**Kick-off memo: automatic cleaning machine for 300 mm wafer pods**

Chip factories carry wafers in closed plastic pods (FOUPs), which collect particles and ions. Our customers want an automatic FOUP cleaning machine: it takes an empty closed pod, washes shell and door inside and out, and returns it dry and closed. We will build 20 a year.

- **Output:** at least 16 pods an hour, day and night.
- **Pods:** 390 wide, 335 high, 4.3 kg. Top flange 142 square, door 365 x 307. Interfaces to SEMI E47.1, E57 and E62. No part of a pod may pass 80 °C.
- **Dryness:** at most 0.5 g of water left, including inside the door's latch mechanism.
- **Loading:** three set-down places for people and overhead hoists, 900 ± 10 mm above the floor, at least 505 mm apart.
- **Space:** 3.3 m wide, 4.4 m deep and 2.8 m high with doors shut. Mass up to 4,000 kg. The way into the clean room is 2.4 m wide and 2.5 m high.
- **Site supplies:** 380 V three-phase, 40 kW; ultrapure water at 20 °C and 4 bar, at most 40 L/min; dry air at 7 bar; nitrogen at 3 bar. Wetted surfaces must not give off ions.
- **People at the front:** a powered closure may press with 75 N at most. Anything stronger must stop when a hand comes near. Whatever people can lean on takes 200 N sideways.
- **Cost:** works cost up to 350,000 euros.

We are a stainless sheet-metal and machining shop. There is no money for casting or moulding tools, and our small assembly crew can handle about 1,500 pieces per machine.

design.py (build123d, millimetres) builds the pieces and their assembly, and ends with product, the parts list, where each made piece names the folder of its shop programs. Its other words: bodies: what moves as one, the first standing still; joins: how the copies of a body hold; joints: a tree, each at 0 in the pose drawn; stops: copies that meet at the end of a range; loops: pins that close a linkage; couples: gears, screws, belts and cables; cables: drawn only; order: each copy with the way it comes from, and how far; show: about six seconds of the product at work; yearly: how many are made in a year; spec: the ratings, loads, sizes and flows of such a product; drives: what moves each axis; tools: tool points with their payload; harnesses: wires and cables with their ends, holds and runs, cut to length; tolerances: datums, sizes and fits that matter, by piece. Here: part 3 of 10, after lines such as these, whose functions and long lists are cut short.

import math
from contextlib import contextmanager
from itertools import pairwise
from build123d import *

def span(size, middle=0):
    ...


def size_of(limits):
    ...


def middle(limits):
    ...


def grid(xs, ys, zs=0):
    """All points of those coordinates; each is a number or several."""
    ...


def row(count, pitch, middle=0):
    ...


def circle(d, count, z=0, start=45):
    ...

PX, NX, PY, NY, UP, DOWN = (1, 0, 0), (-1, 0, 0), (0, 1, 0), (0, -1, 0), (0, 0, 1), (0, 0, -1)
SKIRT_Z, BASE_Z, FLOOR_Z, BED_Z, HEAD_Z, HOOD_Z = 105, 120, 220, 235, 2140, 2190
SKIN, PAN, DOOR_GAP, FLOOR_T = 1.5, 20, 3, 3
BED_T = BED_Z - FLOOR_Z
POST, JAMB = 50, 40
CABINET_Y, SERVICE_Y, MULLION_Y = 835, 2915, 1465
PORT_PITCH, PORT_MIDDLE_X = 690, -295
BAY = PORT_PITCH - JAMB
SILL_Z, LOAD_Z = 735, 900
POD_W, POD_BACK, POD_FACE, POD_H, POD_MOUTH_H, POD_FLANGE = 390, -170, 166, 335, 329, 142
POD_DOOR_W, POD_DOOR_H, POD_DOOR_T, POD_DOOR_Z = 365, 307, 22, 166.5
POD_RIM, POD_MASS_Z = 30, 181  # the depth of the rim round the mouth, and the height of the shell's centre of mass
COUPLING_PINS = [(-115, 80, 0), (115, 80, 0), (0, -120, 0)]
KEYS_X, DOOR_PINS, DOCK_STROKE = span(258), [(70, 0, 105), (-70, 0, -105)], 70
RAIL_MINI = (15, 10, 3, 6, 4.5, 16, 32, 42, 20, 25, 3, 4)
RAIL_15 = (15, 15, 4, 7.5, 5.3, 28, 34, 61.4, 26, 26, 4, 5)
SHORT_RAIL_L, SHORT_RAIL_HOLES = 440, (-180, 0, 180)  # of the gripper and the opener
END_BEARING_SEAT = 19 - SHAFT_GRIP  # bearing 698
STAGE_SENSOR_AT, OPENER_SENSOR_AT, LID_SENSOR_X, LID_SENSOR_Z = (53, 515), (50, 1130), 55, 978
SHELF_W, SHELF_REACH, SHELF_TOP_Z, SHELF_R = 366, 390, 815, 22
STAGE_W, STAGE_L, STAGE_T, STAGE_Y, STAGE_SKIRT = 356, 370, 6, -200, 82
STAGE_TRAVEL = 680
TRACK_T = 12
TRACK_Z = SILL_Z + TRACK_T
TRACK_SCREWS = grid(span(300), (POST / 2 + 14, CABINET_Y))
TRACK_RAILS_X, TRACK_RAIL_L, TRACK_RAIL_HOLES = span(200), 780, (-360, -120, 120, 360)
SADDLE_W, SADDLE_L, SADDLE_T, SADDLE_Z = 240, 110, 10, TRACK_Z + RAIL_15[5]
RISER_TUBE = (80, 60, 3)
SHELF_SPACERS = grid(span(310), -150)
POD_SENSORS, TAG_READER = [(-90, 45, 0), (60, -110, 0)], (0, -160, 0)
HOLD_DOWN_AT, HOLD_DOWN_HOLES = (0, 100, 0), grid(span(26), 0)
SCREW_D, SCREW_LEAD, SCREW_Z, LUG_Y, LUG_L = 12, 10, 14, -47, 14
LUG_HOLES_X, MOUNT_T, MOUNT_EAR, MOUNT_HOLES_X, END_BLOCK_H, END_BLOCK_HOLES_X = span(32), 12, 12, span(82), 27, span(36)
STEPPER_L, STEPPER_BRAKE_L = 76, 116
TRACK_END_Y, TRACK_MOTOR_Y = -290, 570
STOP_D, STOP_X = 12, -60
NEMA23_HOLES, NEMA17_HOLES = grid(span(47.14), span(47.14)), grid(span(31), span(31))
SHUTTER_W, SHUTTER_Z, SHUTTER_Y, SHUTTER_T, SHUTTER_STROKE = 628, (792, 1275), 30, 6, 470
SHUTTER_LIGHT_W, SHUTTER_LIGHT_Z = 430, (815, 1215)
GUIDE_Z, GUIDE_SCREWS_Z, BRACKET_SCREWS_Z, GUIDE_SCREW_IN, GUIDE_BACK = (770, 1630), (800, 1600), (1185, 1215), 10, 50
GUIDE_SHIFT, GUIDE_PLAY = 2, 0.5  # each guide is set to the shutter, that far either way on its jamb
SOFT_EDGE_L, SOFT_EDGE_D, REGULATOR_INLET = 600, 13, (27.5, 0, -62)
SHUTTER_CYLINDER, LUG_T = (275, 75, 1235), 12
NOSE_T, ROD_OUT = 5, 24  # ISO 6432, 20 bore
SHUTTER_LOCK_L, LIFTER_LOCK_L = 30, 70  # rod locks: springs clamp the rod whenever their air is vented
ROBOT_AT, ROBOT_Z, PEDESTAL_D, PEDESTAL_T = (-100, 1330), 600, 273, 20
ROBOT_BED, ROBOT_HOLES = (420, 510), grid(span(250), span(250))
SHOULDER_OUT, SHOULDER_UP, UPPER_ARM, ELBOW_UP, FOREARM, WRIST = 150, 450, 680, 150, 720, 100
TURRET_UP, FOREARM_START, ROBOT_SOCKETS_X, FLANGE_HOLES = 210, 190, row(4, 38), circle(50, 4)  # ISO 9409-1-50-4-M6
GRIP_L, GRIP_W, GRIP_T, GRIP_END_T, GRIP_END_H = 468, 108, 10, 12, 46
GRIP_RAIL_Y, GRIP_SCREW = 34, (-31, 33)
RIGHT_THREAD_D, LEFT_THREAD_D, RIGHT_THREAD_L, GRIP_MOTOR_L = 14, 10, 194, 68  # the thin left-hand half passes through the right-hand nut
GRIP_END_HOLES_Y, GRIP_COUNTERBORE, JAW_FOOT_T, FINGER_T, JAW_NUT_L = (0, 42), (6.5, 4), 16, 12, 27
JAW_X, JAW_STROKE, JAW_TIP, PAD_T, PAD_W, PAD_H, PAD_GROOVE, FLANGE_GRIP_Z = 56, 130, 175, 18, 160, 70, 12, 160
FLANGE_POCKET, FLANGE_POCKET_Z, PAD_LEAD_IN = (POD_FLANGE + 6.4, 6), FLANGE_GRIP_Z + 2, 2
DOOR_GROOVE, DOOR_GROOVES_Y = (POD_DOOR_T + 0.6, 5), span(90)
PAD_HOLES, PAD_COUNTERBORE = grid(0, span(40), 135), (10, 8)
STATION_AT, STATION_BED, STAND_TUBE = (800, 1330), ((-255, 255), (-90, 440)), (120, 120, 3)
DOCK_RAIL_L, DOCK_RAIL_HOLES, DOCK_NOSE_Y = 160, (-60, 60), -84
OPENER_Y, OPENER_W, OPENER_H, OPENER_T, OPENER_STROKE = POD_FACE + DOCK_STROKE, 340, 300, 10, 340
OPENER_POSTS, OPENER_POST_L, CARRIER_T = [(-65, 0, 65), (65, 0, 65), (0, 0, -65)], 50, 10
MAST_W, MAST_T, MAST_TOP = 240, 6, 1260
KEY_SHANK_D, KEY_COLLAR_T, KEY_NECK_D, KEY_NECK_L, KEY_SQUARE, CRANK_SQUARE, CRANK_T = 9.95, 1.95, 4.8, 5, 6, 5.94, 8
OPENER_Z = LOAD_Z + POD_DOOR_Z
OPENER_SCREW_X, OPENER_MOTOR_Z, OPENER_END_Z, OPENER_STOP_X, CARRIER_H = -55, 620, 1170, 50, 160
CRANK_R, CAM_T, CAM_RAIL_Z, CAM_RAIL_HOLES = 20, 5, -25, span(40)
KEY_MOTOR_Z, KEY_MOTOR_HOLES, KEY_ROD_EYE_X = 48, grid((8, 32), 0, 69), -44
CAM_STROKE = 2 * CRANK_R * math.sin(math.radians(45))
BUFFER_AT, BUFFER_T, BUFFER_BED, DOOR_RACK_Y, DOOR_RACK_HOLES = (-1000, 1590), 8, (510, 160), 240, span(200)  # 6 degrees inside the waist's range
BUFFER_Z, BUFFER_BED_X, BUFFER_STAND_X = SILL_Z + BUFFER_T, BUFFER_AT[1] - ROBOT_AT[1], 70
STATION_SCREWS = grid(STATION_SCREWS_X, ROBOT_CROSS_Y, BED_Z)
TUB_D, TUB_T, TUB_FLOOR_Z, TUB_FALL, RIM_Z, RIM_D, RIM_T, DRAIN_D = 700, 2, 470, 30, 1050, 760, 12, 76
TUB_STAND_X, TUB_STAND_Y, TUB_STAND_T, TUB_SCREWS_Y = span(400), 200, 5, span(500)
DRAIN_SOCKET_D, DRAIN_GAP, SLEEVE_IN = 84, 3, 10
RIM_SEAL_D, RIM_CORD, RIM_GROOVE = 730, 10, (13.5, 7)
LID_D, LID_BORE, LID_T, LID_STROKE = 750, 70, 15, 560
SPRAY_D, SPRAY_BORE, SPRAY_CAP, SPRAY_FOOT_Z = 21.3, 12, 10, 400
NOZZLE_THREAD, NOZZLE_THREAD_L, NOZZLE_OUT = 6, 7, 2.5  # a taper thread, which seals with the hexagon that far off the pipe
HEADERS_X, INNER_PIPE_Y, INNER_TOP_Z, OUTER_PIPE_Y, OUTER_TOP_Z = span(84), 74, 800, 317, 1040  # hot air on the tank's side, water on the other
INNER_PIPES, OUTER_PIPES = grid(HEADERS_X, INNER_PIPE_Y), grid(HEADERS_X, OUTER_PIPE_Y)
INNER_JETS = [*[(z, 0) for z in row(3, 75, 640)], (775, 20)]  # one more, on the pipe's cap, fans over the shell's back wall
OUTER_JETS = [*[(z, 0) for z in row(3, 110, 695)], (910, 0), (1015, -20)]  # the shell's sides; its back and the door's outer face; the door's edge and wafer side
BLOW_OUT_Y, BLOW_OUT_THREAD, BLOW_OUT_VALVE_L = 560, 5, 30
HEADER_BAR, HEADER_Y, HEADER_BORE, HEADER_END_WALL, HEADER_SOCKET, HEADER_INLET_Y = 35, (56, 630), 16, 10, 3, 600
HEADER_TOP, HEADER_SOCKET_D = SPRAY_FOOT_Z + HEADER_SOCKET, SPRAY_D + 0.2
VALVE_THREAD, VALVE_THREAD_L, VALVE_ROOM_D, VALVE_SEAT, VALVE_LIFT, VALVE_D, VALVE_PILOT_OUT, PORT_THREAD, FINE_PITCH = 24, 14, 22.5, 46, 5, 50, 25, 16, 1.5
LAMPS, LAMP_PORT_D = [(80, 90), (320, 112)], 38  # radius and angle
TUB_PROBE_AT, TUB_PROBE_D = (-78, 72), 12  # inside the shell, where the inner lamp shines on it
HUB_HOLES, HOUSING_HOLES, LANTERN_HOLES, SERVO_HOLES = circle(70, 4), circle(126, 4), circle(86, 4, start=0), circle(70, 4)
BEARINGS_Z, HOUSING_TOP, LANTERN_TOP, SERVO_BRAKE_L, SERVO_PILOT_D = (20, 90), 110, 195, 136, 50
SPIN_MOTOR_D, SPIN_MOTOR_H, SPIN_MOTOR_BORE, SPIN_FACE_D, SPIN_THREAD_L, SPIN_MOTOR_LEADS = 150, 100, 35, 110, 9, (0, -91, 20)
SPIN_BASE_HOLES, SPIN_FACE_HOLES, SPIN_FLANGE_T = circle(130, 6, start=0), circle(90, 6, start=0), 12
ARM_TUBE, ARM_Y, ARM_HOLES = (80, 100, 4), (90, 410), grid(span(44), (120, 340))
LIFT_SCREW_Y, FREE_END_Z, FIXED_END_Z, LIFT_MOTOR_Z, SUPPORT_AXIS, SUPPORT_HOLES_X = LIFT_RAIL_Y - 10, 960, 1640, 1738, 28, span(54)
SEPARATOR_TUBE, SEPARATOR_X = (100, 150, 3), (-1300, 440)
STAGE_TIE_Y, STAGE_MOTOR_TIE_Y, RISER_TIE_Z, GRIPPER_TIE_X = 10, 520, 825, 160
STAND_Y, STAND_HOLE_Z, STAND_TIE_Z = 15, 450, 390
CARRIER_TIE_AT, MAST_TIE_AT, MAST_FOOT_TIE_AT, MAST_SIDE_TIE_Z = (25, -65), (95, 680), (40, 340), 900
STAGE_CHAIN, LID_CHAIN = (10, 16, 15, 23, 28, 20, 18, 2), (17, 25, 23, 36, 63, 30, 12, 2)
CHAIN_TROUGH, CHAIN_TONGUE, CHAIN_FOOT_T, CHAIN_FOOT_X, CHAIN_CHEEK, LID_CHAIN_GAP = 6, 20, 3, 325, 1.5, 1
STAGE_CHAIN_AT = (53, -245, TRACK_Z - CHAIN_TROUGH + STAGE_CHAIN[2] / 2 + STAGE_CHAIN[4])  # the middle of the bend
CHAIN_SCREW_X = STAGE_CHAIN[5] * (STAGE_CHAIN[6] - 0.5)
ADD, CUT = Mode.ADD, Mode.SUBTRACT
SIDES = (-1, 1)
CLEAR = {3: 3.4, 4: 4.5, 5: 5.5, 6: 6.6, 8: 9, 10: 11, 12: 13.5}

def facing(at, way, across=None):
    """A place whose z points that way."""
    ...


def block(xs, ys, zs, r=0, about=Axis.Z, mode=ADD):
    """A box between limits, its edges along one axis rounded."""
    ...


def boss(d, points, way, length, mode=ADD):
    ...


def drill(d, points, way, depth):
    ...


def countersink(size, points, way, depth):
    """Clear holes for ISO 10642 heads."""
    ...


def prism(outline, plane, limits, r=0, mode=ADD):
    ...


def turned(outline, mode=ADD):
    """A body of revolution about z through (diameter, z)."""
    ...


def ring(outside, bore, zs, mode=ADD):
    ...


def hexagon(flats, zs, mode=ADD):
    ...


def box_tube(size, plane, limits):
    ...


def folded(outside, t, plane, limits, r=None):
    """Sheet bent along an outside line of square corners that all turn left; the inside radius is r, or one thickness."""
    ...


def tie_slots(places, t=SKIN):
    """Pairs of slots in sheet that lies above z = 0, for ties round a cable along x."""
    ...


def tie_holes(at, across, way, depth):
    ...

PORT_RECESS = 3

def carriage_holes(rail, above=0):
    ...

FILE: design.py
def make_ball_nut():
    with BuildPart() as nut:
        turned([(SCREW_D + 0.1, -30), (24, -30), (24, 0), (20, 0), (20, 10), (SCREW_D + 0.1, 10)])
    return nut.part


def keyed_bore(d, key, zs):
    drill(d, (0, 0, zs[0]), UP, size_of(zs))
    block(span(key), (0, d / 2 + 0.4 * key + 0.2), zs, mode=CUT)


def make_servo_motor(length):
    square, encoder, cover = 60, 56, 16.8
    with BuildPart() as motor:
        block(span(square), span(square), (cover - length, 0))
        chamfer(motor.edges().filter_by(Axis.Z), 3.6)
        drill(11, [(x, y, -7.5) for x, y, _ in SERVO_HOLES], DOWN, length)
        block(span(encoder), span(encoder), (-length, cover - length))
        boss(SERVO_PILOT_D - 0.03, (0, 0, 0), UP, 3)
        drill(CLEAR[5], SERVO_HOLES, DOWN, 7.5)
        for z in (-0.55 * length, 0.45 * encoder - length):
            block(span(18), span(18, square / 2), span(11.2, z))
        drill(14.2, (0, 0, 3), DOWN, 3 + 0.8 * length)
    return motor.part


def make_keyed_shaft(d, out, inside):
    with BuildPart() as shaft:
        boss(d, (0, 0, out), DOWN, out + inside)
        chamfer(shaft.edges().group_by(Axis.Z)[-1], 0.04 * d)
        block(span(5), (2, d / 2 + 2), span(0.6 * out, 0.58 * out))
        drill(5, (0, 0, out), DOWN, 10)
    return shaft.part


def make_torque_motor():
    low = (Align.CENTER, Align.CENTER, Align.MIN)
    with BuildPart() as stator:
        Cylinder(SPIN_MOTOR_D / 2, SPIN_MOTOR_H - 4, align=low)
        chamfer(stator.edges(), 1.5)
        with Locations((0, 0, 0.15 * SPIN_MOTOR_H)):
            Cylinder(SPIN_FACE_D / 2 + 0.3, SPIN_MOTOR_H, align=low, mode=CUT)
        Cylinder(SPIN_MOTOR_BORE / 2, SPIN_MOTOR_H, mode=CUT)
        with Locations(*SPIN_BASE_HOLES):
            Cylinder(3, 2 * SPIN_THREAD_L, mode=CUT)
        with Locations((0, -SPIN_MOTOR_D / 2 - 4, 0.2 * SPIN_MOTOR_H)):
            Box(36, 24, 22)  # cable outlet
    return stator.part


def make_torque_motor_rotor():
    with BuildPart() as rotor:
        ring(SPIN_FACE_D, SPIN_MOTOR_BORE, (15.3, SPIN_MOTOR_H))
        drill(6, [(x, y, SPIN_MOTOR_H) for x, y, _ in SPIN_FACE_HOLES], DOWN, SPIN_THREAD_L)
    return rotor.part


def make_coupling(lower, upper):
    with BuildPart() as coupling:
        boss(40, (0, 0, 0), UP, 44)
        for z in (15, 19, 23, 27):
            ring(40, 32, (z, z + 2), CUT)
        keyed_bore(lower, 5 if lower > 12 else 4, (0, 22))
        keyed_bore(upper, 5, (22, 44))
    return coupling.part


def drive_lug(thread):
    """Hangs under a saddle, and takes a ball nut or a piston rod."""
    with BuildPart() as lug:
        block(span(44), span(LUG_L), (1, RAIL_15[5]))
        drill(thread, (0, -LUG_L / 2, SCREW_Z), PY, LUG_L)
        drill(4, grid(LUG_HOLES_X, 0, RAIL_15[5]), DOWN, 14)
    return lug.part


def make_nut_lug():
    return drive_lug(20)


def make_stepper_mount():  # NEMA 23
    with BuildPart() as mount:
        block(span(60), (-MOUNT_T, 0), span(60, SCREW_Z), 4, Axis.Y)
        block(span(94), (-MOUNT_T, 0), (0, MOUNT_EAR))
        drill(38.2, (0, 0, SCREW_Z), NY, MOUNT_T)
        drill(4, [(x, 0, SCREW_Z + z) for x, z, _ in NEMA23_HOLES], NY, MOUNT_T)
        drill(CLEAR[5], grid(MOUNT_HOLES_X, -MOUNT_T / 2), UP, MOUNT_EAR)
        fillet([e for e in mount.edges().filter_by(Axis.Y) if abs(abs(e.center().X) - 30) < 0.01 and -1 < e.center().Z < MOUNT_EAR + 1], 3)
    return mount.part


def make_screw_end_block():
    with BuildPart() as end:
        block(span(50), (-3, 9), (0, END_BLOCK_H))
        drill(9, grid(END_BLOCK_HOLES_X, 3, MOUNT_EAR), UP, END_BLOCK_H)
        drill(END_BEARING_SEAT, (0, -3, SCREW_Z), PY, 7)
        drill(14, (0, -3, SCREW_Z), PY, 12)
        drill(CLEAR[5], grid(END_BLOCK_HOLES_X, 3), UP, END_BLOCK_H)
    return end.part


def make_round_cylinder(stroke, lock=0):  # ISO 6432, 20 bore
    end = -lock - stroke - 52
    with BuildPart() as cylinder:
        turned([(0, 20), (22, 20), (22, 0), (27, 0), (27, -lock - 18), (22, -lock - 18), (22, end + 24), (27, end + 24), (27, end), (0, end)])
        if lock:
            drum(20, (0, 0, -lock / 2), PY, 40, 2)  # the rod lock's spring cartridge
        turned([(0, 20), (8.1, 20), (8.1, -lock - 16), (20, -lock - 16), (20, end + 24), (0, end + 24)], CUT)
        drill(4, grid(13.5, 0, (-lock - 8, end + 10)), NX, 7)  # ports with push-in cartridges
    return cylinder.part


def make_round_rod(stroke):
    with BuildPart() as rod:
        turned([(0, ROD_OUT + 20), (8, ROD_OUT + 20), (8, -stroke - 16), (19.9, -stroke - 16), (19.9, -stroke - 28), (0, -stroke - 28)])
    return rod.part


def energy_chain(size):
    """Bent about the origin, both runs toward +x; the fixed one lies below, and ends in a tongue for the tie."""
    inside_h, inside_w, height, width, r, pitch, *links = size
    runs = [(side * r, count * pitch) for side, count in zip(SIDES, links)]
    for h, w, mode in ((height, width, ADD), (inside_h, inside_w, CUT)):
        with BuildSketch(Plane.XZ, mode=Mode.PRIVATE) as band:
            Circle(r + h / 2)
            Circle(r - h / 2, mode=CUT)
            split(bisect_by=Plane.YZ, keep=Keep.BOTTOM)
            for z, length in runs:
                with Locations((length / 2, z)):
                    Rectangle(length, h)
        extrude(band.sketch, w / 2, both=True, mode=mode)
    bend = round(math.pi * r / pitch)
    with Locations(*[Pos(x, 0, z) for z, length in runs for x in range(pitch // 2, length, pitch)], *[Rot(0, turn, 0) * Pos(0, 0, -r) for turn in row(bend, 180 / bend, 90)]):
        Box(0.55 * pitch, inside_w, height + 4, mode=CUT)  # between the cross bars
    end, floor = runs[0][1], (-r - inside_h / 2 - 1.2, -r - inside_h / 2)
    block((end - pitch, end), span(width), (-r - height / 2, floor[1]))
    block((end, end + CHAIN_TONGUE), span(6), floor)
    block(span(3, end + CHAIN_TONGUE), span(12), floor)


def make_stage_chain():
    with BuildPart() as chain:
        energy_chain(STAGE_CHAIN)
        countersink(4, [(CHAIN_SCREW_X, 0, -STAGE_CHAIN[4] - STAGE_CHAIN[0] / 2)], DOWN, 3)
    return chain.part


LID_CHAIN_SEAT = LID_CHAIN[4] - LID_CHAIN[2] / 2 - CHAIN_FOOT_T


def make_lid_chain():
    with BuildPart() as chain:
        energy_chain(LID_CHAIN)
        block(span(40, CHAIN_FOOT_X), span(70), (-LID_CHAIN_SEAT - CHAIN_FOOT_T, -LID_CHAIN_SEAT), 5)
        drill(CLEAR[6], grid(CHAIN_FOOT_X, SUPPORT_HOLES_X, -LID_CHAIN_SEAT), DOWN, CHAIN_FOOT_T)
    return chain.part


def make_chain_bracket(size, length, stand_off=0):
    """At the chain's moving end; its cheeks take the last link."""
    inside_h, inside_w, height, width, r, pitch, _, links = size
    end = links * pitch + 0.2
    with BuildPart() as bracket:
        block((end - 0.6 * pitch, end + length), span(width + 2 * CHAIN_CHEEK), (r - height / 2, r + height / 2 + stand_off))
        block((end - pitch, end), span(width + 0.1), span(2 * height, r), mode=CUT)
        block((end, end + length), span(inside_w + 4), span(inside_h + 2, r), mode=CUT)
    return bracket.part


def make_bush(bore, outside, length):
    with BuildPart() as bush:
        ring(outside, bore, (0, length))
    return bush.part


# ---------------------------------------------------------------- load ports

def screw_drive_holes(x, motor_y, end_y, motor_length, stops, thickness):
    way = math.copysign(1, motor_y - end_y)
    block(span(67, x), (motor_y - way * (MOUNT_T + 5), motor_y + way * (motor_length + 15)), (-thickness, 0), 5, mode=CUT)
    drill(5, grid([x + h for h in MOUNT_HOLES_X], motor_y - way * MOUNT_T / 2) + grid([x + h for h in END_BLOCK_HOLES_X], end_y - way * 3), DOWN, thickness)
    drill(6, stops, DOWN, thickness)


TRACK_MIDDLE_Y = STAGE_Y + STAGE_TRAVEL / 2
TRACK_STOPS = grid(STOP_X, span(STAGE_TRAVEL + SADDLE_L + STOP_D, TRACK_MIDDLE_Y))
SHELF_SPACER_H = SHELF_TOP_Z - SKIN - TRACK_Z


def make_track_plate():
    with BuildPart() as plate:
        block(span(SHELF_W - 6), (3 - SHELF_REACH, CABINET_Y + POST / 2), (-TRACK_T, 0), SHELF_R - 3)
        drill(CLEAR[6], TRACK_SCREWS, DOWN, TRACK_T)
        drill(4, grid(TRACK_RAILS_X, [TRACK_MIDDLE_Y + y for y in TRACK_RAIL_HOLES]), DOWN, TRACK_T)
        drill(CLEAR[5], SHELF_SPACERS, DOWN, TRACK_T)
        screw_drive_holes(0, TRACK_MOTOR_Y, TRACK_END_Y, STEPPER_L, TRACK_STOPS, TRACK_T)
        block(span(140), (150, 490), (-TRACK_T, 0), 20, mode=CUT)  # lets the clean air fall through
        x, y, _ = STAGE_CHAIN_AT
        block(span(STAGE_CHAIN[3] + 1, x), (y - 40, 180), (-CHAIN_TROUGH, 0), 6, mode=CUT)
        drill(4, (x, y + CHAIN_SCREW_X, 0), DOWN, TRACK_T)
        drill(12, (*STAGE_SENSOR_AT, 0), DOWN, TRACK_T)
        tie_holes((0, STAGE_MOTOR_TIE_Y, 0), PX, DOWN, TRACK_T)
    return plate.part


def make_shelf_band():
    half = SHELF_W / 2
    with BuildPart() as band:
        folded([(-half, 0), (-half, -SHELF_REACH), (half, -SHELF_REACH), (half, 0)], SKIN, Plane.XY, (SILL_Z - SHELF_TOP_Z, 0), SHELF_R - SKIN)
    return band.part


def make_shelf_top():
    with BuildPart() as top:
        block(span(SHELF_W - 2 * SKIN), (SKIN - SHELF_REACH, 0), (-SKIN, 0))
        fillet(top.edges().filter_by(Axis.Z).group_by(Axis.Y)[0], SHELF_R - SKIN)
        block(span(RISER_TUBE[0] + 10), (STAGE_Y - RISER_TUBE[1] / 2 - 8, 20), (-SKIN, 0), 8, mode=CUT)
        drill(CLEAR[4], SHELF_SPACERS, DOWN, SKIN)
    return top.part


def make_shelf_spacer():
    with BuildPart() as spacer:
        boss(12, (0, 0, 0), UP, SHELF_SPACER_H)
        drill(5, (0, 0, 0), UP, 12)
    return spacer.part


def make_saddle():
    with BuildPart() as saddle:
        block(span(SADDLE_W), span(SADDLE_L), (0, SADDLE_T), 5)
        drill(CLEAR[4], [(x + p[0], p[1], 0) for x in TRACK_RAILS_X for p in carriage_holes(RAIL_15)] + grid(LUG_HOLES_X, LUG_Y), UP, SADDLE_T)
        drill(24, (0, -15, 0), UP, SADDLE_T)  # the dock's leads hang through it
    return saddle.part


def make_stage_riser():
    (width, depth, wall), foot = RISER_TUBE, SADDLE_Z + SADDLE_T
    with BuildPart() as riser:
        folded([(-width / 2, depth / 2), (-width / 2, -depth / 2), (width / 2, -depth / 2), (width / 2, depth / 2)], wall, Plane.XY, (0, LOAD_Z - STAGE_T - foot))
        tie_slots([facing((width / 2, STAGE_TIE_Y, STAGE_CHAIN_AT[2] + STAGE_CHAIN[4] - foot), NX, PY), facing((0, -depth / 2, RISER_TIE_Z - foot), PY, UP)], wall)
    return riser.part


def make_stage_plate():
    with BuildPart() as plate:
        block(span(STAGE_W - 2 * SKIN), span(STAGE_L - 2 * SKIN), (-STAGE_T, 0), SHELF_R - SKIN)
        drill(6, COUPLING_PINS, DOWN, STAGE_T)
        drill(12, POD_SENSORS, DOWN, STAGE_T)
        drill(18, TAG_READER, DOWN, STAGE_T)
        block(span(9), span(26, HOLD_DOWN_AT[1]), (-STAGE_T, 0), 3, mode=CUT)
        countersink(4, [(x, HOLD_DOWN_AT[1], 0) for x, _, _ in HOLD_DOWN_HOLES], DOWN, STAGE_T)
    return plate.part


def make_stage_band():
    x, y = STAGE_W / 2, STAGE_L / 2
    with BuildPart() as band:
        folded([(-0.25, y), (-x, y), (-x, -y), (x, -y), (x, y), (0.25, y)], SKIN, Plane.XY, (-STAGE_SKIRT, 0), SHELF_R - SKIN)
    return band.part


def make_coupling_pin():  # SEMI E57
    with BuildPart() as pin:
        with BuildSketch(Plane.XZ):
            with BuildLine():
                Polyline((0, 13), (0, -8), (3, -8), (3, -2), (2.3, -2), (2.3, 0), (6, 0), (6, 7))
                RadiusArc((0, 13), (6, 7), 6)
            make_face()
        revolve(axis=Axis.Z)
    return pin.part


def make_pod_sensor():
    with BuildPart() as sensor:
        turned([(0, -36), (12, -36), (12, 0), (15, 0), (15, 1.5), (6, 1.5), (6, 8), (0, 8)])
    return sensor.part


def make_tag_reader():
    with BuildPart() as reader:
        turned([(0, -50), (18, -50), (18, 0), (22, 0), (22, 1.5), (0, 1.5)])
    return reader.part


def make_hold_down_actuator():
    with BuildPart() as case:
        block(span(38), span(30), (-40, 0), 5)
        drill(4, HOLD_DOWN_HOLES, DOWN, 10)
        drill(6.1, (0, 0, 0), DOWN, 30)
    return case.part


def make_hold_down():
    with BuildPart() as head:
        boss(6, (0, 0, -29.9), UP, 36 + STAGE_T)
        block(span(8), span(24), (STAGE_T + 5, STAGE_T + 9), 3)
    return head.part


SHUTTER_LUG_Z = SHUTTER_CYLINDER[2] + ROD_OUT + LUG_T / 2


def make_shutter_frame():
    with BuildPart() as frame:
        block(span(SHUTTER_W), span(SHUTTER_T), (0, size_of(SHUTTER_Z)), 4, Axis.Y)
        block(span(SHUTTER_LIGHT_W), span(SHUTTER_T), [z - SHUTTER_Z[0] for z in SHUTTER_LIGHT_Z], 6, Axis.Y, CUT)
    return frame.part


def make_shutter_pane():
    with BuildPart() as pane:
        block(span(SHUTTER_LIGHT_W + 30), (0, 3), span(size_of(SHUTTER_LIGHT_Z) + 30), 8, Axis.Y)
    return pane.part


def make_shutter_lug():
    back = SHUTTER_Y + SHUTTER_T / 2 - SHUTTER_CYLINDER[1]
    with BuildPart() as lug:
        block(span(40), (back, 12), span(LUG_T))
        drill(8, (0, 0, LUG_T / 2), DOWN, LUG_T)
    return lug.part


def setting_slots(points, depth):
    """For M5 screws along y, with room to shift along x."""
    with BuildSketch(*[Plane(p, PX, PY) for p in points], mode=Mode.PRIVATE) as pattern:
        SlotCenterToCenter(2 * GUIDE_SHIFT, CLEAR[5])
    extrude(pattern.sketch, depth, dir=PY, mode=CUT)


def make_shutter_guide():
    back_x, floor_x, slot = -GUIDE_SHIFT - 0.5, SHUTTER_W / 2 + GUIDE_PLAY - BAY / 2, span(SHUTTER_T + 0.4, SHUTTER_Y)
    with BuildPart() as guide:
        prism([(back_x, PAN + 1), (back_x, JAMB), (18, JAMB), (18, GUIDE_BACK), (-20, GUIDE_BACK), (-20, slot[1]), (floor_x, slot[1]), (floor_x, slot[0]), (-20, slot[0]), (-20, PAN + 1)], Plane.XY, span(size_of(GUIDE_Z)))
        setting_slots(grid(JAMB / 2 - GUIDE_SCREW_IN, JAMB, [z - middle(GUIDE_Z) for z in GUIDE_SCREWS_Z + BRACKET_SCREWS_Z]), GUIDE_BACK - JAMB)
    return guide.part


def make_shutter_edge():
    with BuildPart() as edge:
        boss(SOFT_EDGE_D, (-SOFT_EDGE_L / 2, 0, -SOFT_EDGE_D / 2 - 1), PX, SOFT_EDGE_L)
        block(span(SOFT_EDGE_L), span(SHUTTER_T + 3), (-3, 6))
        drill(SOFT_EDGE_D - 3, (-SOFT_EDGE_L / 2, 0, -SOFT_EDGE_D / 2 - 1), PX, SOFT_EDGE_L)
        block(span(SOFT_EDGE_L), span(SHUTTER_T), (0, 6), mode=CUT)
    return edge.part


def make_shutter_cylinder():
    """A regulator sits in its upper port: with 1.2 bar and its own weight the shutter comes down with 65 N, under the 75 N of ISO 14120."""
    port_z = -SHUTTER_LOCK_L - 8
    with BuildPart() as cylinder:
        add(make_round_cylinder(SHUTTER_STROKE, SHUTTER_LOCK_L))
        drum(15, (12, 0, port_z), PX, 35.5, 2)
        boss(12, REGULATOR_INLET, UP, port_z - REGULATOR_INLET[2])
        drill(4, REGULATOR_INLET, UP, PORT_RECESS)
    return cylinder.part


def make_cylinder_bracket():
    x, y, z = SHUTTER_CYLINDER
    with BuildPart() as bracket:
        folded([(22, NOSE_T), (GUIDE_BACK - y, NOSE_T), (GUIDE_BACK - y, -62)], NOSE_T, Plane.YZ, (-22, 72))
        drill(22.3, (0, 0, 0), UP, NOSE_T)
        setting_slots(grid(PORT_PITCH / 2 - GUIDE_SCREW_IN - x, GUIDE_BACK - y, [h - z for h in BRACKET_SCREWS_Z]), NOSE_T)
    return bracket.part


# ---------------------------------------------------------------- door station and buffer

def make_station_bed():
    with BuildPart() as bed:
        block(*STATION_BED, (0, BED_T))
        drill(CLEAR[10], [(STATION_AT[1] - y, x - STATION_AT[0], 0) for x, y, _ in STATION_SCREWS], UP, BED_T)
        drill(20, (0, 0, 0), UP, BED_T)
    return bed.part

def make_station_stand():
    width, depth, wall = STAND_TUBE
    with BuildPart() as stand:
        box_tube(STAND_TUBE, Plane.XY, (0, SILL_Z - BED_Z))
        drill(width / 4, (0, -depth / 2, STAND_HOLE_Z - BED_Z), PY, wall)
        tie_holes((0, -depth / 2, STAND_TIE_Z - BED_Z), PX, PY, wall)
    return stand.part


def make_station_table():
    with BuildPart() as table:
        block(span(SADDLE_W), (-100, 125), (-TRACK_T, 0), 8)
        drill(4, grid(TRACK_RAILS_X, [DOCK_STROKE / 2 + y for y in DOCK_RAIL_HOLES]), DOWN, TRACK_T)
        block(span(30), span(DOCK_STROKE + 36, STAND_Y), (-TRACK_T, 0), 12, mode=CUT)
    return table.part


def make_dock_block():
    with BuildPart() as lug:
        block(span(44), (0, 15), (0, 34))
        drill(22, (0, 0, SCREW_Z), PY, 15)
    return lug.part


def make_dock_lug():
    return drive_lug(8)


OPENER_MIDDLE_Z = OPENER_Z - OPENER_STROKE / 2
OPENER_STOPS = grid(OPENER_STOP_X, span(OPENER_STROKE + CARRIER_H + STOP_D, OPENER_MIDDLE_Z))


def make_opener_mast():
    half = MAST_W / 2
    with BuildPart() as mast:
        folded([(half, -80), (half, 0), (-half, 0), (-half, -80)], MAST_T, Plane.XZ, (BED_Z - MAST_TOP, 0), 1.5 * MAST_T)
        screw_drive_holes(OPENER_SCREW_X, OPENER_MOTOR_Z - BED_Z, OPENER_END_Z - BED_Z, STEPPER_BRAKE_L, [(x, z - BED_Z, 0) for x, z, _ in OPENER_STOPS], MAST_T)
        drill(4, grid(0, [OPENER_MIDDLE_Z + z - BED_Z for z in SHORT_RAIL_HOLES]), DOWN, MAST_T)
        tie_holes((MAST_TIE_AT[0], MAST_TIE_AT[1] - BED_Z, 0), PX, DOWN, MAST_T)
        for z in (MAST_FOOT_TIE_AT[1], MAST_SIDE_TIE_Z):
            tie_holes((half, z - BED_Z, -MAST_FOOT_TIE_AT[0]), UP, NX, MAST_T)
        drill(12, (OPENER_SENSOR_AT[0], OPENER_SENSOR_AT[1] - BED_Z, 0), DOWN, MAST_T)
    return mast.part


def make_opener_carrier():
    with BuildPart() as carrier:
        block(span(CARRIER_H), span(CARRIER_H), (0, CARRIER_T), 6)
        drill(CLEAR[4], [(x, y, 0) for x, y, _ in carriage_holes(RAIL_15)] + grid([OPENER_SCREW_X + x for x in LUG_HOLES_X], 0), UP, CARRIER_T)
        drill(5, [(x, z, 0) for x, _, z in OPENER_POSTS], UP, CARRIER_T)
        tie_holes(CARRIER_TIE_AT, PX, UP, CARRIER_T)
    return carrier.part


def make_opener_post():
    return make_bush(CLEAR[5], 16, OPENER_POST_L)


def make_opener_plate():  # SEMI E62
    with BuildPart() as plate:
        block(span(OPENER_W), (0, OPENER_T), span(OPENER_H), 25, Axis.Y)
        drill(12, grid(KEYS_X, 0), PY, OPENER_T)
        drill(15, grid(KEYS_X, 0), PY, 2)
        drill(6, DOOR_PINS, PY, OPENER_T)
        countersink(5, OPENER_POSTS, PY, OPENER_T)
        drill(3, grid(CAM_RAIL_HOLES, 0, CAM_RAIL_Z) + KEY_MOTOR_HOLES, PY, OPENER_T)
    return plate.part


def make_door_pin():  # SEMI E62
    with BuildPart() as pin:
        turned([(0, -9), (6, -9), (6, -2), (4.6, -2), (4.6, 0), (9, 0), (9, 9), (6, 11), (0, 11)])
    return pin.part


def make_latch_key():  # SEMI E62
    with BuildPart() as key:
        turned([(0, -10.1), (KEY_SHANK_D, -10.1), (KEY_SHANK_D, -KEY_COLLAR_T), (14, -KEY_COLLAR_T), (14, 0), (KEY_NECK_D, 0), (KEY_NECK_D, KEY_NECK_L + 1), (0, KEY_NECK_L + 1)])
        block(span(5), span(13), (KEY_NECK_L, 9), 1)
        block(span(KEY_SQUARE), span(KEY_SQUARE), (-18, -10))
    return key.part


def make_key_crank():
    pin = (-CAM_STROKE / 2, CAM_STROKE / 2)
    with BuildPart() as crank:
        with BuildSketch():
            SlotCenterPoint((pin[0] / 2, pin[1] / 2), pin, 16)
        extrude(amount=-CRANK_T)
        boss(5.95, (*pin, 0), DOWN, 21)
        block(span(CRANK_SQUARE), span(CRANK_SQUARE), (-CRANK_T, 0), mode=CUT)
    return crank.part


def make_cam_plate():
    eye = KEY_ROD_EYE_X + CAM_STROKE / 2
    with BuildPart() as plate:
        block(span(size_of(KEYS_X) + 26), (0, CAM_T), (0, 32), 4, Axis.Y)
        block(span(40), (0, CAM_T), (CAM_RAIL_Z - 20, 10), 4, Axis.Y)
        block(span(14, eye), (0, CAM_T), (20, KEY_MOTOR_Z + 7), 4, Axis.Y)
        for x in KEYS_X:
            block(span(6.05, x), (0, CAM_T), (CAM_STROKE / 2 - 4, CRANK_R + 4), 3, Axis.Y, CUT)
        drill(CLEAR[3], [(x, 0, CAM_RAIL_Z + z) for x, z, _ in carriage_holes(RAIL_MINI)] + [(eye, 0, KEY_MOTOR_Z)], PY, CAM_T)
    return plate.part


def make_key_motor():
    with BuildPart() as motor:
        block((0, 40), (0, 28), span(28), 2, Axis.X)
        block((0, 40), (0, 3), (0, 27))
        drill(CLEAR[3], [(x, 0, z - KEY_MOTOR_Z) for x, _, z in KEY_MOTOR_HOLES], PY, 3)
        drill(5.1, (0, 12, 0), PX, 4)
        drill(12.1, (4, 12, 0), PX, CAM_STROKE + 4)
    return motor.part


def make_key_rod():
    with BuildPart() as rod:
        boss(5, (KEY_ROD_EYE_X, 12, 0), PX, 4 - KEY_ROD_EYE_X)
        boss(12, (4, 12, 0), PX, 4)
        block(span(10, KEY_ROD_EYE_X), (8, 16), span(10))
        drill(3, (KEY_ROD_EYE_X, 16, 0), NY, 8)
    return rod.part


BUFFER_RACK_HOLES = grid(DOOR_RACK_HOLES, DOOR_RACK_Y, -BUFFER_T)


def make_buffer_bed():
    with BuildPart() as bed:
        block(span(BUFFER_BED[0]), span(BUFFER_BED[1]), (0, BED_T))
        drill(20, (BUFFER_STAND_X - BUFFER_BED_X, 0, 0), UP, BED_T)
    return bed.part


def make_buffer_table():
    with BuildPart() as table:
        block(span(STAGE_W), (-150, DOOR_RACK_Y + 35), (-BUFFER_T, 0), 25)
        block(span(170), (80, 190), (-BUFFER_T, 0), 25, mode=CUT)
        drill(6, COUPLING_PINS, DOWN, BUFFER_T)
        drill(CLEAR[6], BUFFER_RACK_HOLES, UP, BUFFER_T)
    return table.part


def make_door_rack():
    half, lead_in = POD_DOOR_T / 2 + 0.5, 12 * math.tan(math.radians(30))
    with BuildPart() as rack:
        prism([(-25, 0), (25, 0), (25, 60), (half + lead_in, 60), (half, 48), (half, 20), (-half, 20), (-half, 48), (-half - lead_in, 60), (-25, 60)], Plane.YZ, span(240))
        drill(6, grid(DOOR_RACK_HOLES, 0), UP, 20)
    return rack.part


# ---------------------------------------------------------------- robot and gripper

def make_pedestal_tube():
    return make_bush(PEDESTAL_D - 12, PEDESTAL_D, ROBOT_Z - PEDESTAL_T - BED_Z)


def make_pedestal_top():
    with BuildPart() as plate:
        block(span(310), span(310), (-PEDESTAL_T, 0), 20)
        drill(12, ROBOT_HOLES, DOWN, PEDESTAL_T)
        drill(120, (0, 0, 0), DOWN, PEDESTAL_T)
    return plate.part


def drum(d, at, way, length, r=8):
    barrel = Solid.make_cylinder(d / 2, length, Plane(origin=at, z_dir=way))
    add(barrel.fillet(r, barrel.edges().filter_by(GeomType.CIRCLE)))


def make_robot_base():
    with BuildPart() as base:
        block(span(300), span(300), (0, 25), 25)
        turned([(0, 25), (280, 25), (240, 110), (240, TURRET_UP - 30), (256, TURRET_UP - 20), (256, TURRET_UP), (120.1, TURRET_UP), (120.1, TURRET_UP - 30), (0, TURRET_UP - 30)])
        block((-200, -90), span(160), (35, 155), 12, Axis.X)
        drill(CLEAR[12], ROBOT_HOLES, UP, 25)
    return base.part


def make_robot_turret():
    with BuildPart() as turret:
        for z, x, length in ((40, 10, 190), (130, 70, 190), (SHOULDER_UP - TURRET_UP, SHOULDER_OUT, 180)):
            with BuildSketch(Plane.XY.offset(z)), Locations((x, -15)):
                RectangleRounded(length, 140, 45)
        loft()
        drum(256, (0, 0, 0.1), UP, 60)
        boss(120, (0, 0, 1), DOWN, 30)
        drum(230, (SHOULDER_OUT, 70, SHOULDER_UP - TURRET_UP), NY, 175)
        drum(135, (SHOULDER_OUT, -90, SHOULDER_UP - TURRET_UP), NY, 135, 20)
        drill(100.1, (SHOULDER_OUT, 70, SHOULDER_UP - TURRET_UP), NY, 30)
    return turret.part


def make_robot_upper_arm():
    with BuildPart() as arm:
        for z, width in ((0, 180), (UPPER_ARM / 2, 125), (UPPER_ARM, 130)):
            with BuildSketch(Plane.XY.offset(z)), Locations((0, 120)):
                RectangleRounded(width, 76, 26)
        loft()
        drum(220, (0, 70.1, 0), PY, 98)
        drum(170, (0, 70.1, UPPER_ARM), PY, 98)
        boss(100, (0, 71, 0), NY, 30)
        boss(80, (0, 71, UPPER_ARM), NY, 30)
    return arm.part


def make_robot_elbow():
    with BuildPart() as elbow:
        drum(170, (0, 70, 0), NY, 150)
        drum(105, (0, -60, 0), NY, 115, 16)
        prism([(-70, 0), (70, 0), (140, ELBOW_UP + 20), (-100, ELBOW_UP + 20)], Plane.XZ, span(110), 15)
        drum(136, (-150, 0, ELBOW_UP), PX, 150 + FOREARM_START, 12)
        drill(80.1, (0, 70, 0), NY, 30)
        drill(70.1, (FOREARM_START, 0, ELBOW_UP), NX, 30)
    return elbow.part


def make_robot_forearm():
    length = FOREARM - FOREARM_START
    with BuildPart() as arm:
        turned([(0, -29), (70, -29), (70, 0.1), (124, 0.1), (124, 50), (96, 170), (90, length - 120), (0, length - 120)])
        block(span(100), span(116), (length - 190, length + 50), 49, Axis.Y)
        block(span(100), span(72), (length - 88, length + 50), mode=CUT)
        drill(40.1, (0, -51, length), PY, 102)
    return arm.part


def make_robot_wrist():
    with BuildPart() as wrist:
        boss(90, (0, -35.9, 0), PY, 71.8)
        boss(40, (0, -50, 0), PY, 100)
        boss(68, (0, 0, 0), DOWN, WRIST - 14)
        drill(30.1, (0, 0, 14 - WRIST), UP, 20)
    return wrist.part


def make_robot_flange():
    with BuildPart() as flange:
        turned([(0, 0), (63, 0), (63, -13.9), (30, -13.9), (30, -33), (0, -33)])
        drill(6, FLANGE_HOLES, DOWN, 12)
    return flange.part


GRIP_ENDS_X = span(GRIP_L - GRIP_END_T)
FINGER_X = POD_FLANGE / 2 - PAD_GROOVE + PAD_T


def make_gripper_plate():
    with BuildPart() as plate:
        block(span(GRIP_L), span(GRIP_W), (0, GRIP_T))
        countersink(6, [(x, y, GRIP_T) for x, y, _ in FLANGE_HOLES], DOWN, GRIP_T)
        drill(4, grid(SHORT_RAIL_HOLES, GRIP_RAIL_Y), UP, GRIP_T)
        drill(CLEAR[5], grid(GRIP_ENDS_X, GRIP_END_HOLES_Y), UP, GRIP_T)
        tie_holes((GRIPPER_TIE_X, 0, 0), PY, UP, GRIP_T)
    return plate.part


def gripper_end(bore):
    block(span(GRIP_END_T), span(GRIP_W), (GRIP_T, GRIP_T + GRIP_END_H))
    drill(5, grid(0, GRIP_END_HOLES_Y, GRIP_T), UP, 14)
    drill(bore, (-GRIP_END_T / 2, *GRIP_SCREW), PX, GRIP_END_T)


def make_gripper_motor_block():
    with BuildPart() as end:
        gripper_end(22.1)
        for d, depth in ((CLEAR[3], GRIP_END_T), GRIP_COUNTERBORE):
            drill(d, [(-GRIP_END_T / 2, GRIP_SCREW[0] + y, GRIP_SCREW[1] + z) for y, z, _ in NEMA17_HOLES], PX, depth)
    return end.part


def make_gripper_bearing_block():
    with BuildPart() as end:
        gripper_end(10)
    return end.part


def make_right_jaw():
    face, seat = FINGER_X - JAW_X, GRIP_T + RAIL_15[5]
    back = face + FINGER_T
    with BuildPart() as jaw:
        block((-20, back), (0, GRIP_W / 2), (seat, seat + JAW_FOOT_T))
        block((back - JAW_NUT_L, back), (-GRIP_W / 2, 0), (16, seat + JAW_FOOT_T))
        block((face, back), span(GRIP_W), (seat, JAW_TIP))
        block((back - JAW_NUT_L, back), (0, 6.5), (seat - 6.5, seat))
        drill(13, (back, 6.5, seat - 6.5), NX, JAW_NUT_L)  # the cutter's corner
        drill(22, (back, *GRIP_SCREW), NX, JAW_NUT_L)
        drill(CLEAR[4], [(x, GRIP_RAIL_Y + y, seat) for x, y, _ in carriage_holes(RAIL_15)], UP, JAW_FOOT_T)
        drill(5, [(face, y, z) for _, y, z in PAD_HOLES], PX, FINGER_T)
    return jaw.part


def make_left_jaw():
    with BuildPart() as jaw:
        add(make_right_jaw())
        mirror(about=Plane.YZ, mode=Mode.REPLACE)
    return jaw.part


def make_jaw_pad():
    """The pocket shuts the pod's top flange (SEMI E47.1) in on all sides. The upper groove takes a level door's edge, which keeps the gripper under the dryer's raised cover."""
    half, depth = DOOR_GROOVE[0] / 2, DOOR_GROOVE[1]
    wall = [(-PAD_T, half + PAD_LEAD_IN), (PAD_LEAD_IN - PAD_T, half), (depth - PAD_T, half)]
    with BuildPart() as pad:
        block((-PAD_T, 0), span(PAD_W), (JAW_TIP - PAD_H, JAW_TIP))
        for grow, deep, taper in ((0, PAD_GROOVE, 0), (2 * PAD_LEAD_IN, PAD_LEAD_IN, 45)):
            with BuildSketch(Plane.YZ.offset(-PAD_T)), Locations((0, FLANGE_POCKET_Z)):
                SlotOverall(FLANGE_POCKET[0] + grow, FLANGE_POCKET[1] + grow)
            extrude(amount=deep, taper=taper, mode=CUT)
        for y in DOOR_GROOVES_Y:
            prism([(x, y + across) for x, across in wall] + [(x, y - across) for x, across in wall[::-1]], Plane.XY, (JAW_TIP - PAD_H, JAW_TIP), mode=CUT)
        for d, deep in ((CLEAR[5], PAD_T), PAD_COUNTERBORE):
            drill(d, [(-PAD_T, y, z) for _, y, z in PAD_HOLES], PX, deep)
    return pad.part


def make_gripper_motor():  # NEMA 17
    with BuildPart() as motor:
        block(span(42), span(42), (-GRIP_MOTOR_L, 0), 4)
        boss(22, (0, 0, 0), UP, 2)
        drill(3, NEMA17_HOLES, DOWN, 5)
        drill(8.1, (0, 0, 2), DOWN, 42)
    return motor.part


def make_gripper_screw():
    with BuildPart() as screw:
        turned([(0, -39.9), (8, -39.9), (8, 2.05), (RIGHT_THREAD_D, 2.05), (RIGHT_THREAD_D, RIGHT_THREAD_L), (LEFT_THREAD_D, RIGHT_THREAD_L),
                (LEFT_THREAD_D, GRIP_L - GRIP_END_T - 0.1), (7.95, GRIP_L - GRIP_END_T - 0.1), (7.95, GRIP_L), (0, GRIP_L)])
    return screw.part


def make_jaw_nut(thread_d):
    with BuildPart() as nut:
        turned([(thread_d + 0.1, -JAW_NUT_L), (22, -JAW_NUT_L), (22, 0), (26, 0), (26, 3), (thread_d + 0.1, 3)])
    return nut.part


def make_pod_body():
    mouth = span(POD_MOUTH_H, POD_DOOR_Z)
    with BuildPart() as pod:
        for wall, mode in ((0, ADD), (4, CUT)):
            x, y = 172 - wall, POD_BACK + wall
            prism([(x, POD_FACE + 60), (-x, POD_FACE + 60), (-x, -70), (-80, y), (80, y), (x, -70)], Plane.XY, (14 + wall, 312 - wall), 50, mode)
            if mode == ADD:
                block(span(POD_W), (POD_FACE, POD_FACE + 60), mouth, mode=CUT)
                block(span(POD_W), (POD_FACE - POD_RIM, POD_FACE), mouth, 20, Axis.Y)
        block(span(POD_DOOR_W + 1), (POD_FACE - POD_DOOR_T, POD_FACE), span(POD_DOOR_H + 1, POD_DOOR_Z), 12, Axis.Y, CUT)
        block(span(90), span(90), (311, POD_H - 5), 10)
        block(span(POD_FLANGE), span(POD_FLANGE), (POD_H - 5, POD_H), 8)
    return pod.part


def make_pod_door():
    with BuildPart() as leaf:
        block(span(POD_DOOR_W), span(POD_DOOR_H), (0, POD_DOOR_T), 12)
        for x in KEYS_X:
            block(span(5.3, x), span(14), (POD_DOOR_T - 10, POD_DOOR_T), mode=CUT)
        drill(9.2, [(x, z, POD_DOOR_T) for x, _, z in DOOR_PINS], DOWN, 12)
    return leaf.part


# ---------------------------------------------------------------- washers

FLOOR_SLOPE = TUB_FALL / (TUB_D / 2 + TUB_T - DRAIN_D / 2)
SEPARATOR_TOP = BED_Z + SEPARATOR_TUBE[1]


def polar(radius, angle, z=0):
    return circle(2 * radius, 1, z, angle)[0]


def rolled_shell(bore, wall, height):
    with BuildPart() as shell:
        ring(bore + 2 * wall, bore, (0, height))
        block(span(0.4), (0, bore), (0, height), mode=CUT)  # the welded seam
    return shell.part


def make_tub_shell():
    return rolled_shell(TUB_D, TUB_T, RIM_Z - RIM_T - TUB_FLOOR_Z)


def make_tub_floor():
    with BuildPart() as cone:
        turned([(TUB_D + 2 * TUB_T, 0), (DRAIN_D, -TUB_FALL), (DRAIN_D, -TUB_FALL - TUB_T), (TUB_D + 2 * TUB_T, -TUB_T)])
        drill(SPRAY_D, INNER_PIPES + OUTER_PIPES, DOWN, 2 * TUB_FALL)
        drill(LAMP_PORT_D, [polar(*p) for p in LAMPS], DOWN, 2 * TUB_FALL)
        drill(TUB_PROBE_D, (*TUB_PROBE_AT, 0), DOWN, 2 * TUB_FALL)
    return cone.part


def make_tub_rim():
    with BuildPart() as rim:
        ring(RIM_D, TUB_D, (-RIM_T, 0))
        ring(RIM_SEAL_D - RIM_CORD + 2 * RIM_GROOVE[0], RIM_SEAL_D - RIM_CORD, (-RIM_GROOVE[1], 0), CUT)
    return rim.part


def make_lid_seal():
    """Of sponge, so that the lid's own weight takes it down to the rim."""
    with BuildPart() as seal:
        Torus(RIM_SEAL_D / 2, RIM_CORD / 2)
    return seal.part


def make_tub_stand():
    """Its two horns are cut to the floor's slope; the hump between them carries the headers."""
    def horn(x):
        return (x, round(TUB_FLOOR_Z - TUB_FALL - TUB_T + FLOOR_SLOPE * (math.hypot(x, TUB_STAND_Y) - DRAIN_D / 2) - BED_Z - 0.1, 1))

    leg, hump = TUB_STAND_X[1], HEADER_TOP - HEADER_BAR - BED_Z
    half = [(65, hump), (85, 90), (leg - 45, 90), horn(leg - 30), horn(leg + 30), (leg + 30, 250)]
    with BuildPart() as stand:
        folded([(0, 240), (0, 0), (70, 0)], TUB_STAND_T, Plane.YZ, span(2 * leg + 60))
        prism(half + [(-x, z) for x, z in half[::-1]], Plane.XZ, span(20), mode=CUT)
        drill(CLEAR[8], grid(TUB_STAND_X, TUB_SCREWS_Y[1] - TUB_STAND_Y), UP, TUB_STAND_T)
    return stand.part


def make_downpipe():
    return make_bush(DRAIN_D - 4, DRAIN_D, TUB_FLOOR_Z - TUB_FALL - SEPARATOR_TOP - DRAIN_GAP)


def make_drain_seal():
    """Slid down the downpipe into the separator; it seals round both, whatever the gap between them."""
    with BuildPart() as sleeve:
        turned([(DRAIN_D, -SLEEVE_IN), (DRAIN_SOCKET_D - 2, -SLEEVE_IN), (DRAIN_SOCKET_D + 1, 4 - SLEEVE_IN), (DRAIN_SOCKET_D + 1, 0), (DRAIN_SOCKET_D + 6, 0), (DRAIN_SOCKET_D + 6, 4),
                (DRAIN_SOCKET_D, 6), (DRAIN_SOCKET_D, 26), (DRAIN_D - 1, 26), (DRAIN_D - 1, 0)])
    return sleeve.part


def make_downpipe_valve():
    """A duckbill: water and air pass down, and nothing comes back from the separator or the other tub."""
    bore = DRAIN_D - 4
    with BuildPart() as valve:
        prism([(-34, -14), (-2, -46), (2, -46), (34, -14)], Plane.XZ, span(bore))
        boss(bore - 3, (0, 0, 0), DOWN, 46, Mode.INTERSECT)
        boss(bore + 0.6, (0, 0, 0), DOWN, 14)
        turned([(0, 0), (bore - 2, 0), (bore - 10, -14), (0, -14)], CUT)
        prism([(-22, -14), (-22, -22), (-0.3, -43), (-0.3, -46), (0.3, -46), (0.3, -43), (22, -22), (22, -14)], Plane.XZ, span(43), mode=CUT)
    return valve.part


def jet_way(rise):
    return (math.cos(math.radians(rise)), 0, math.sin(math.radians(rise)))


def spray_pipe(top, jets):
    length = top - SPRAY_FOOT_Z
    turned([(SPRAY_BORE, 0), (SPRAY_D, 0), (SPRAY_D, length), (0, length), (0, length - SPRAY_CAP + 0.3 * SPRAY_BORE), (SPRAY_BORE, length - SPRAY_CAP)])
    for z, rise in jets:
        drill(NOZZLE_THREAD, (0, 0, z - SPRAY_FOOT_Z), jet_way(rise), SPRAY_D)


def make_fan_nozzle(orifice):
    """The groove across its tip spreads the jet in the plane of x and z."""
    with BuildPart() as nozzle:
        boss(NOZZLE_THREAD, (0, 0, -NOZZLE_THREAD_L), UP, NOZZLE_THREAD_L + 7)
        hexagon(8, (0, 4))
        drill(3, (0, 0, -NOZZLE_THREAD_L), UP, NOZZLE_THREAD_L + 4.5)
        drill(orifice, (0, 0, 0), UP, 7)
        prism([(0, 5), (1.2, 7), (-1.2, 7)], Plane.YZ, span(NOZZLE_THREAD + 2), mode=CUT)
    return nozzle.part


def make_inner_spray_pipe():
    with BuildPart() as pipe:
        spray_pipe(INNER_TOP_Z, INNER_JETS)
        drill(NOZZLE_THREAD, (0, 0, INNER_TOP_Z - SPRAY_FOOT_Z), DOWN, SPRAY_CAP)
    return pipe.part


def make_outer_spray_pipe():
    with BuildPart() as pipe:
        spray_pipe(OUTER_TOP_Z, OUTER_JETS)
    return pipe.part


def make_spray_header():
    """Feeds an inner and an outer spray pipe; the step in its bore is the valve's seat."""
    top, rear = HEADER_BAR / 2, (0, HEADER_Y[1], 0)
    with BuildPart() as header:
        block(span(HEADER_BAR), HEADER_Y, span(HEADER_BAR))
        for d, depth in ((HEADER_BORE, size_of(HEADER_Y) - HEADER_END_WALL), (VALVE_ROOM_D, VALVE_SEAT), (VALVE_THREAD, VALVE_THREAD_L)):
            drill(d, rear, NY, depth)
        drill(PORT_THREAD, (0, HEADER_INLET_Y, top), DOWN, top)
        drill(BLOW_OUT_THREAD, (0, BLOW_OUT_Y, top), DOWN, top)
        for d, depth in ((SPRAY_BORE, top), (HEADER_SOCKET_D, HEADER_SOCKET)):
            drill(d, grid(0, (INNER_PIPE_Y, OUTER_PIPE_Y), top), DOWN, depth)
    return header.part


def make_blow_out_valve():
    """Lets the drying air into the water header just behind its seat, so that header, pipes and nozzles end each cycle empty and dry."""
    with BuildPart() as valve:
        turned([(0, -5), (BLOW_OUT_THREAD, -5), (BLOW_OUT_THREAD, 0), (11, 0), (11, BLOW_OUT_VALVE_L), (0, BLOW_OUT_VALVE_L)])
        hexagon(12, (0, 8))
        drill(4, (0, 0, BLOW_OUT_VALVE_L), DOWN, PORT_RECESS)
    return valve.part


def make_header_valve():
    with BuildPart() as valve:
        turned([(8.1, 2 - VALVE_THREAD_L), (VALVE_THREAD, 2 - VALVE_THREAD_L), (VALVE_THREAD, 14), (VALVE_D, 14), (VALVE_D, 64), (VALVE_D - 8, 70), (0, 70), (0, 20 + VALVE_LIFT), (8.1, 20 + VALVE_LIFT)])
        hexagon(30, (0, 10))
        drill(8.1, (0, 0, 0), UP, 10)
        drill(4, (0, VALVE_D / 2, VALVE_PILOT_OUT), NY, 8)  # pilot port with a push-in cartridge
    return valve.part


def make_valve_poppet():
    with BuildPart() as poppet:
        turned([(0, -VALVE_SEAT), (19, -VALVE_SEAT), (19, 4 - VALVE_SEAT), (8, 8 - VALVE_SEAT), (8, 20), (0, 20)])
    return poppet.part


def make_lamp_socket():
    with BuildPart() as socket:
        turned([(26, 0), (LAMP_PORT_D, 0), (LAMP_PORT_D, 80), (30, 80), (30, 55), (26, 55)])
    return socket.part


def make_infrared_lamp():
    with BuildPart() as lamp:
        turned([(0, -10), (20, -10), (20, 60), (30, 60), (30, 80), (38, 80), (38, 92), (28, 92), (28, 390), (16, 400), (0, 400)])
    return lamp.part


def make_tub_probe():
    with BuildPart() as probe:
        turned([(0, -10), (22, -10), (22, 25), (TUB_PROBE_D, 25), (TUB_PROBE_D, 70), (9, 75), (9, 296), (5, 300), (0, 300)])
    return probe.part


def make_lid():
    with BuildPart() as lid:
        ring(LID_D, LID_BORE, (-LID_T, 0))
        drill(6, HOUSING_HOLES, DOWN, 12)
        drill(8, ARM_HOLES, DOWN, 12)
    return lid.part
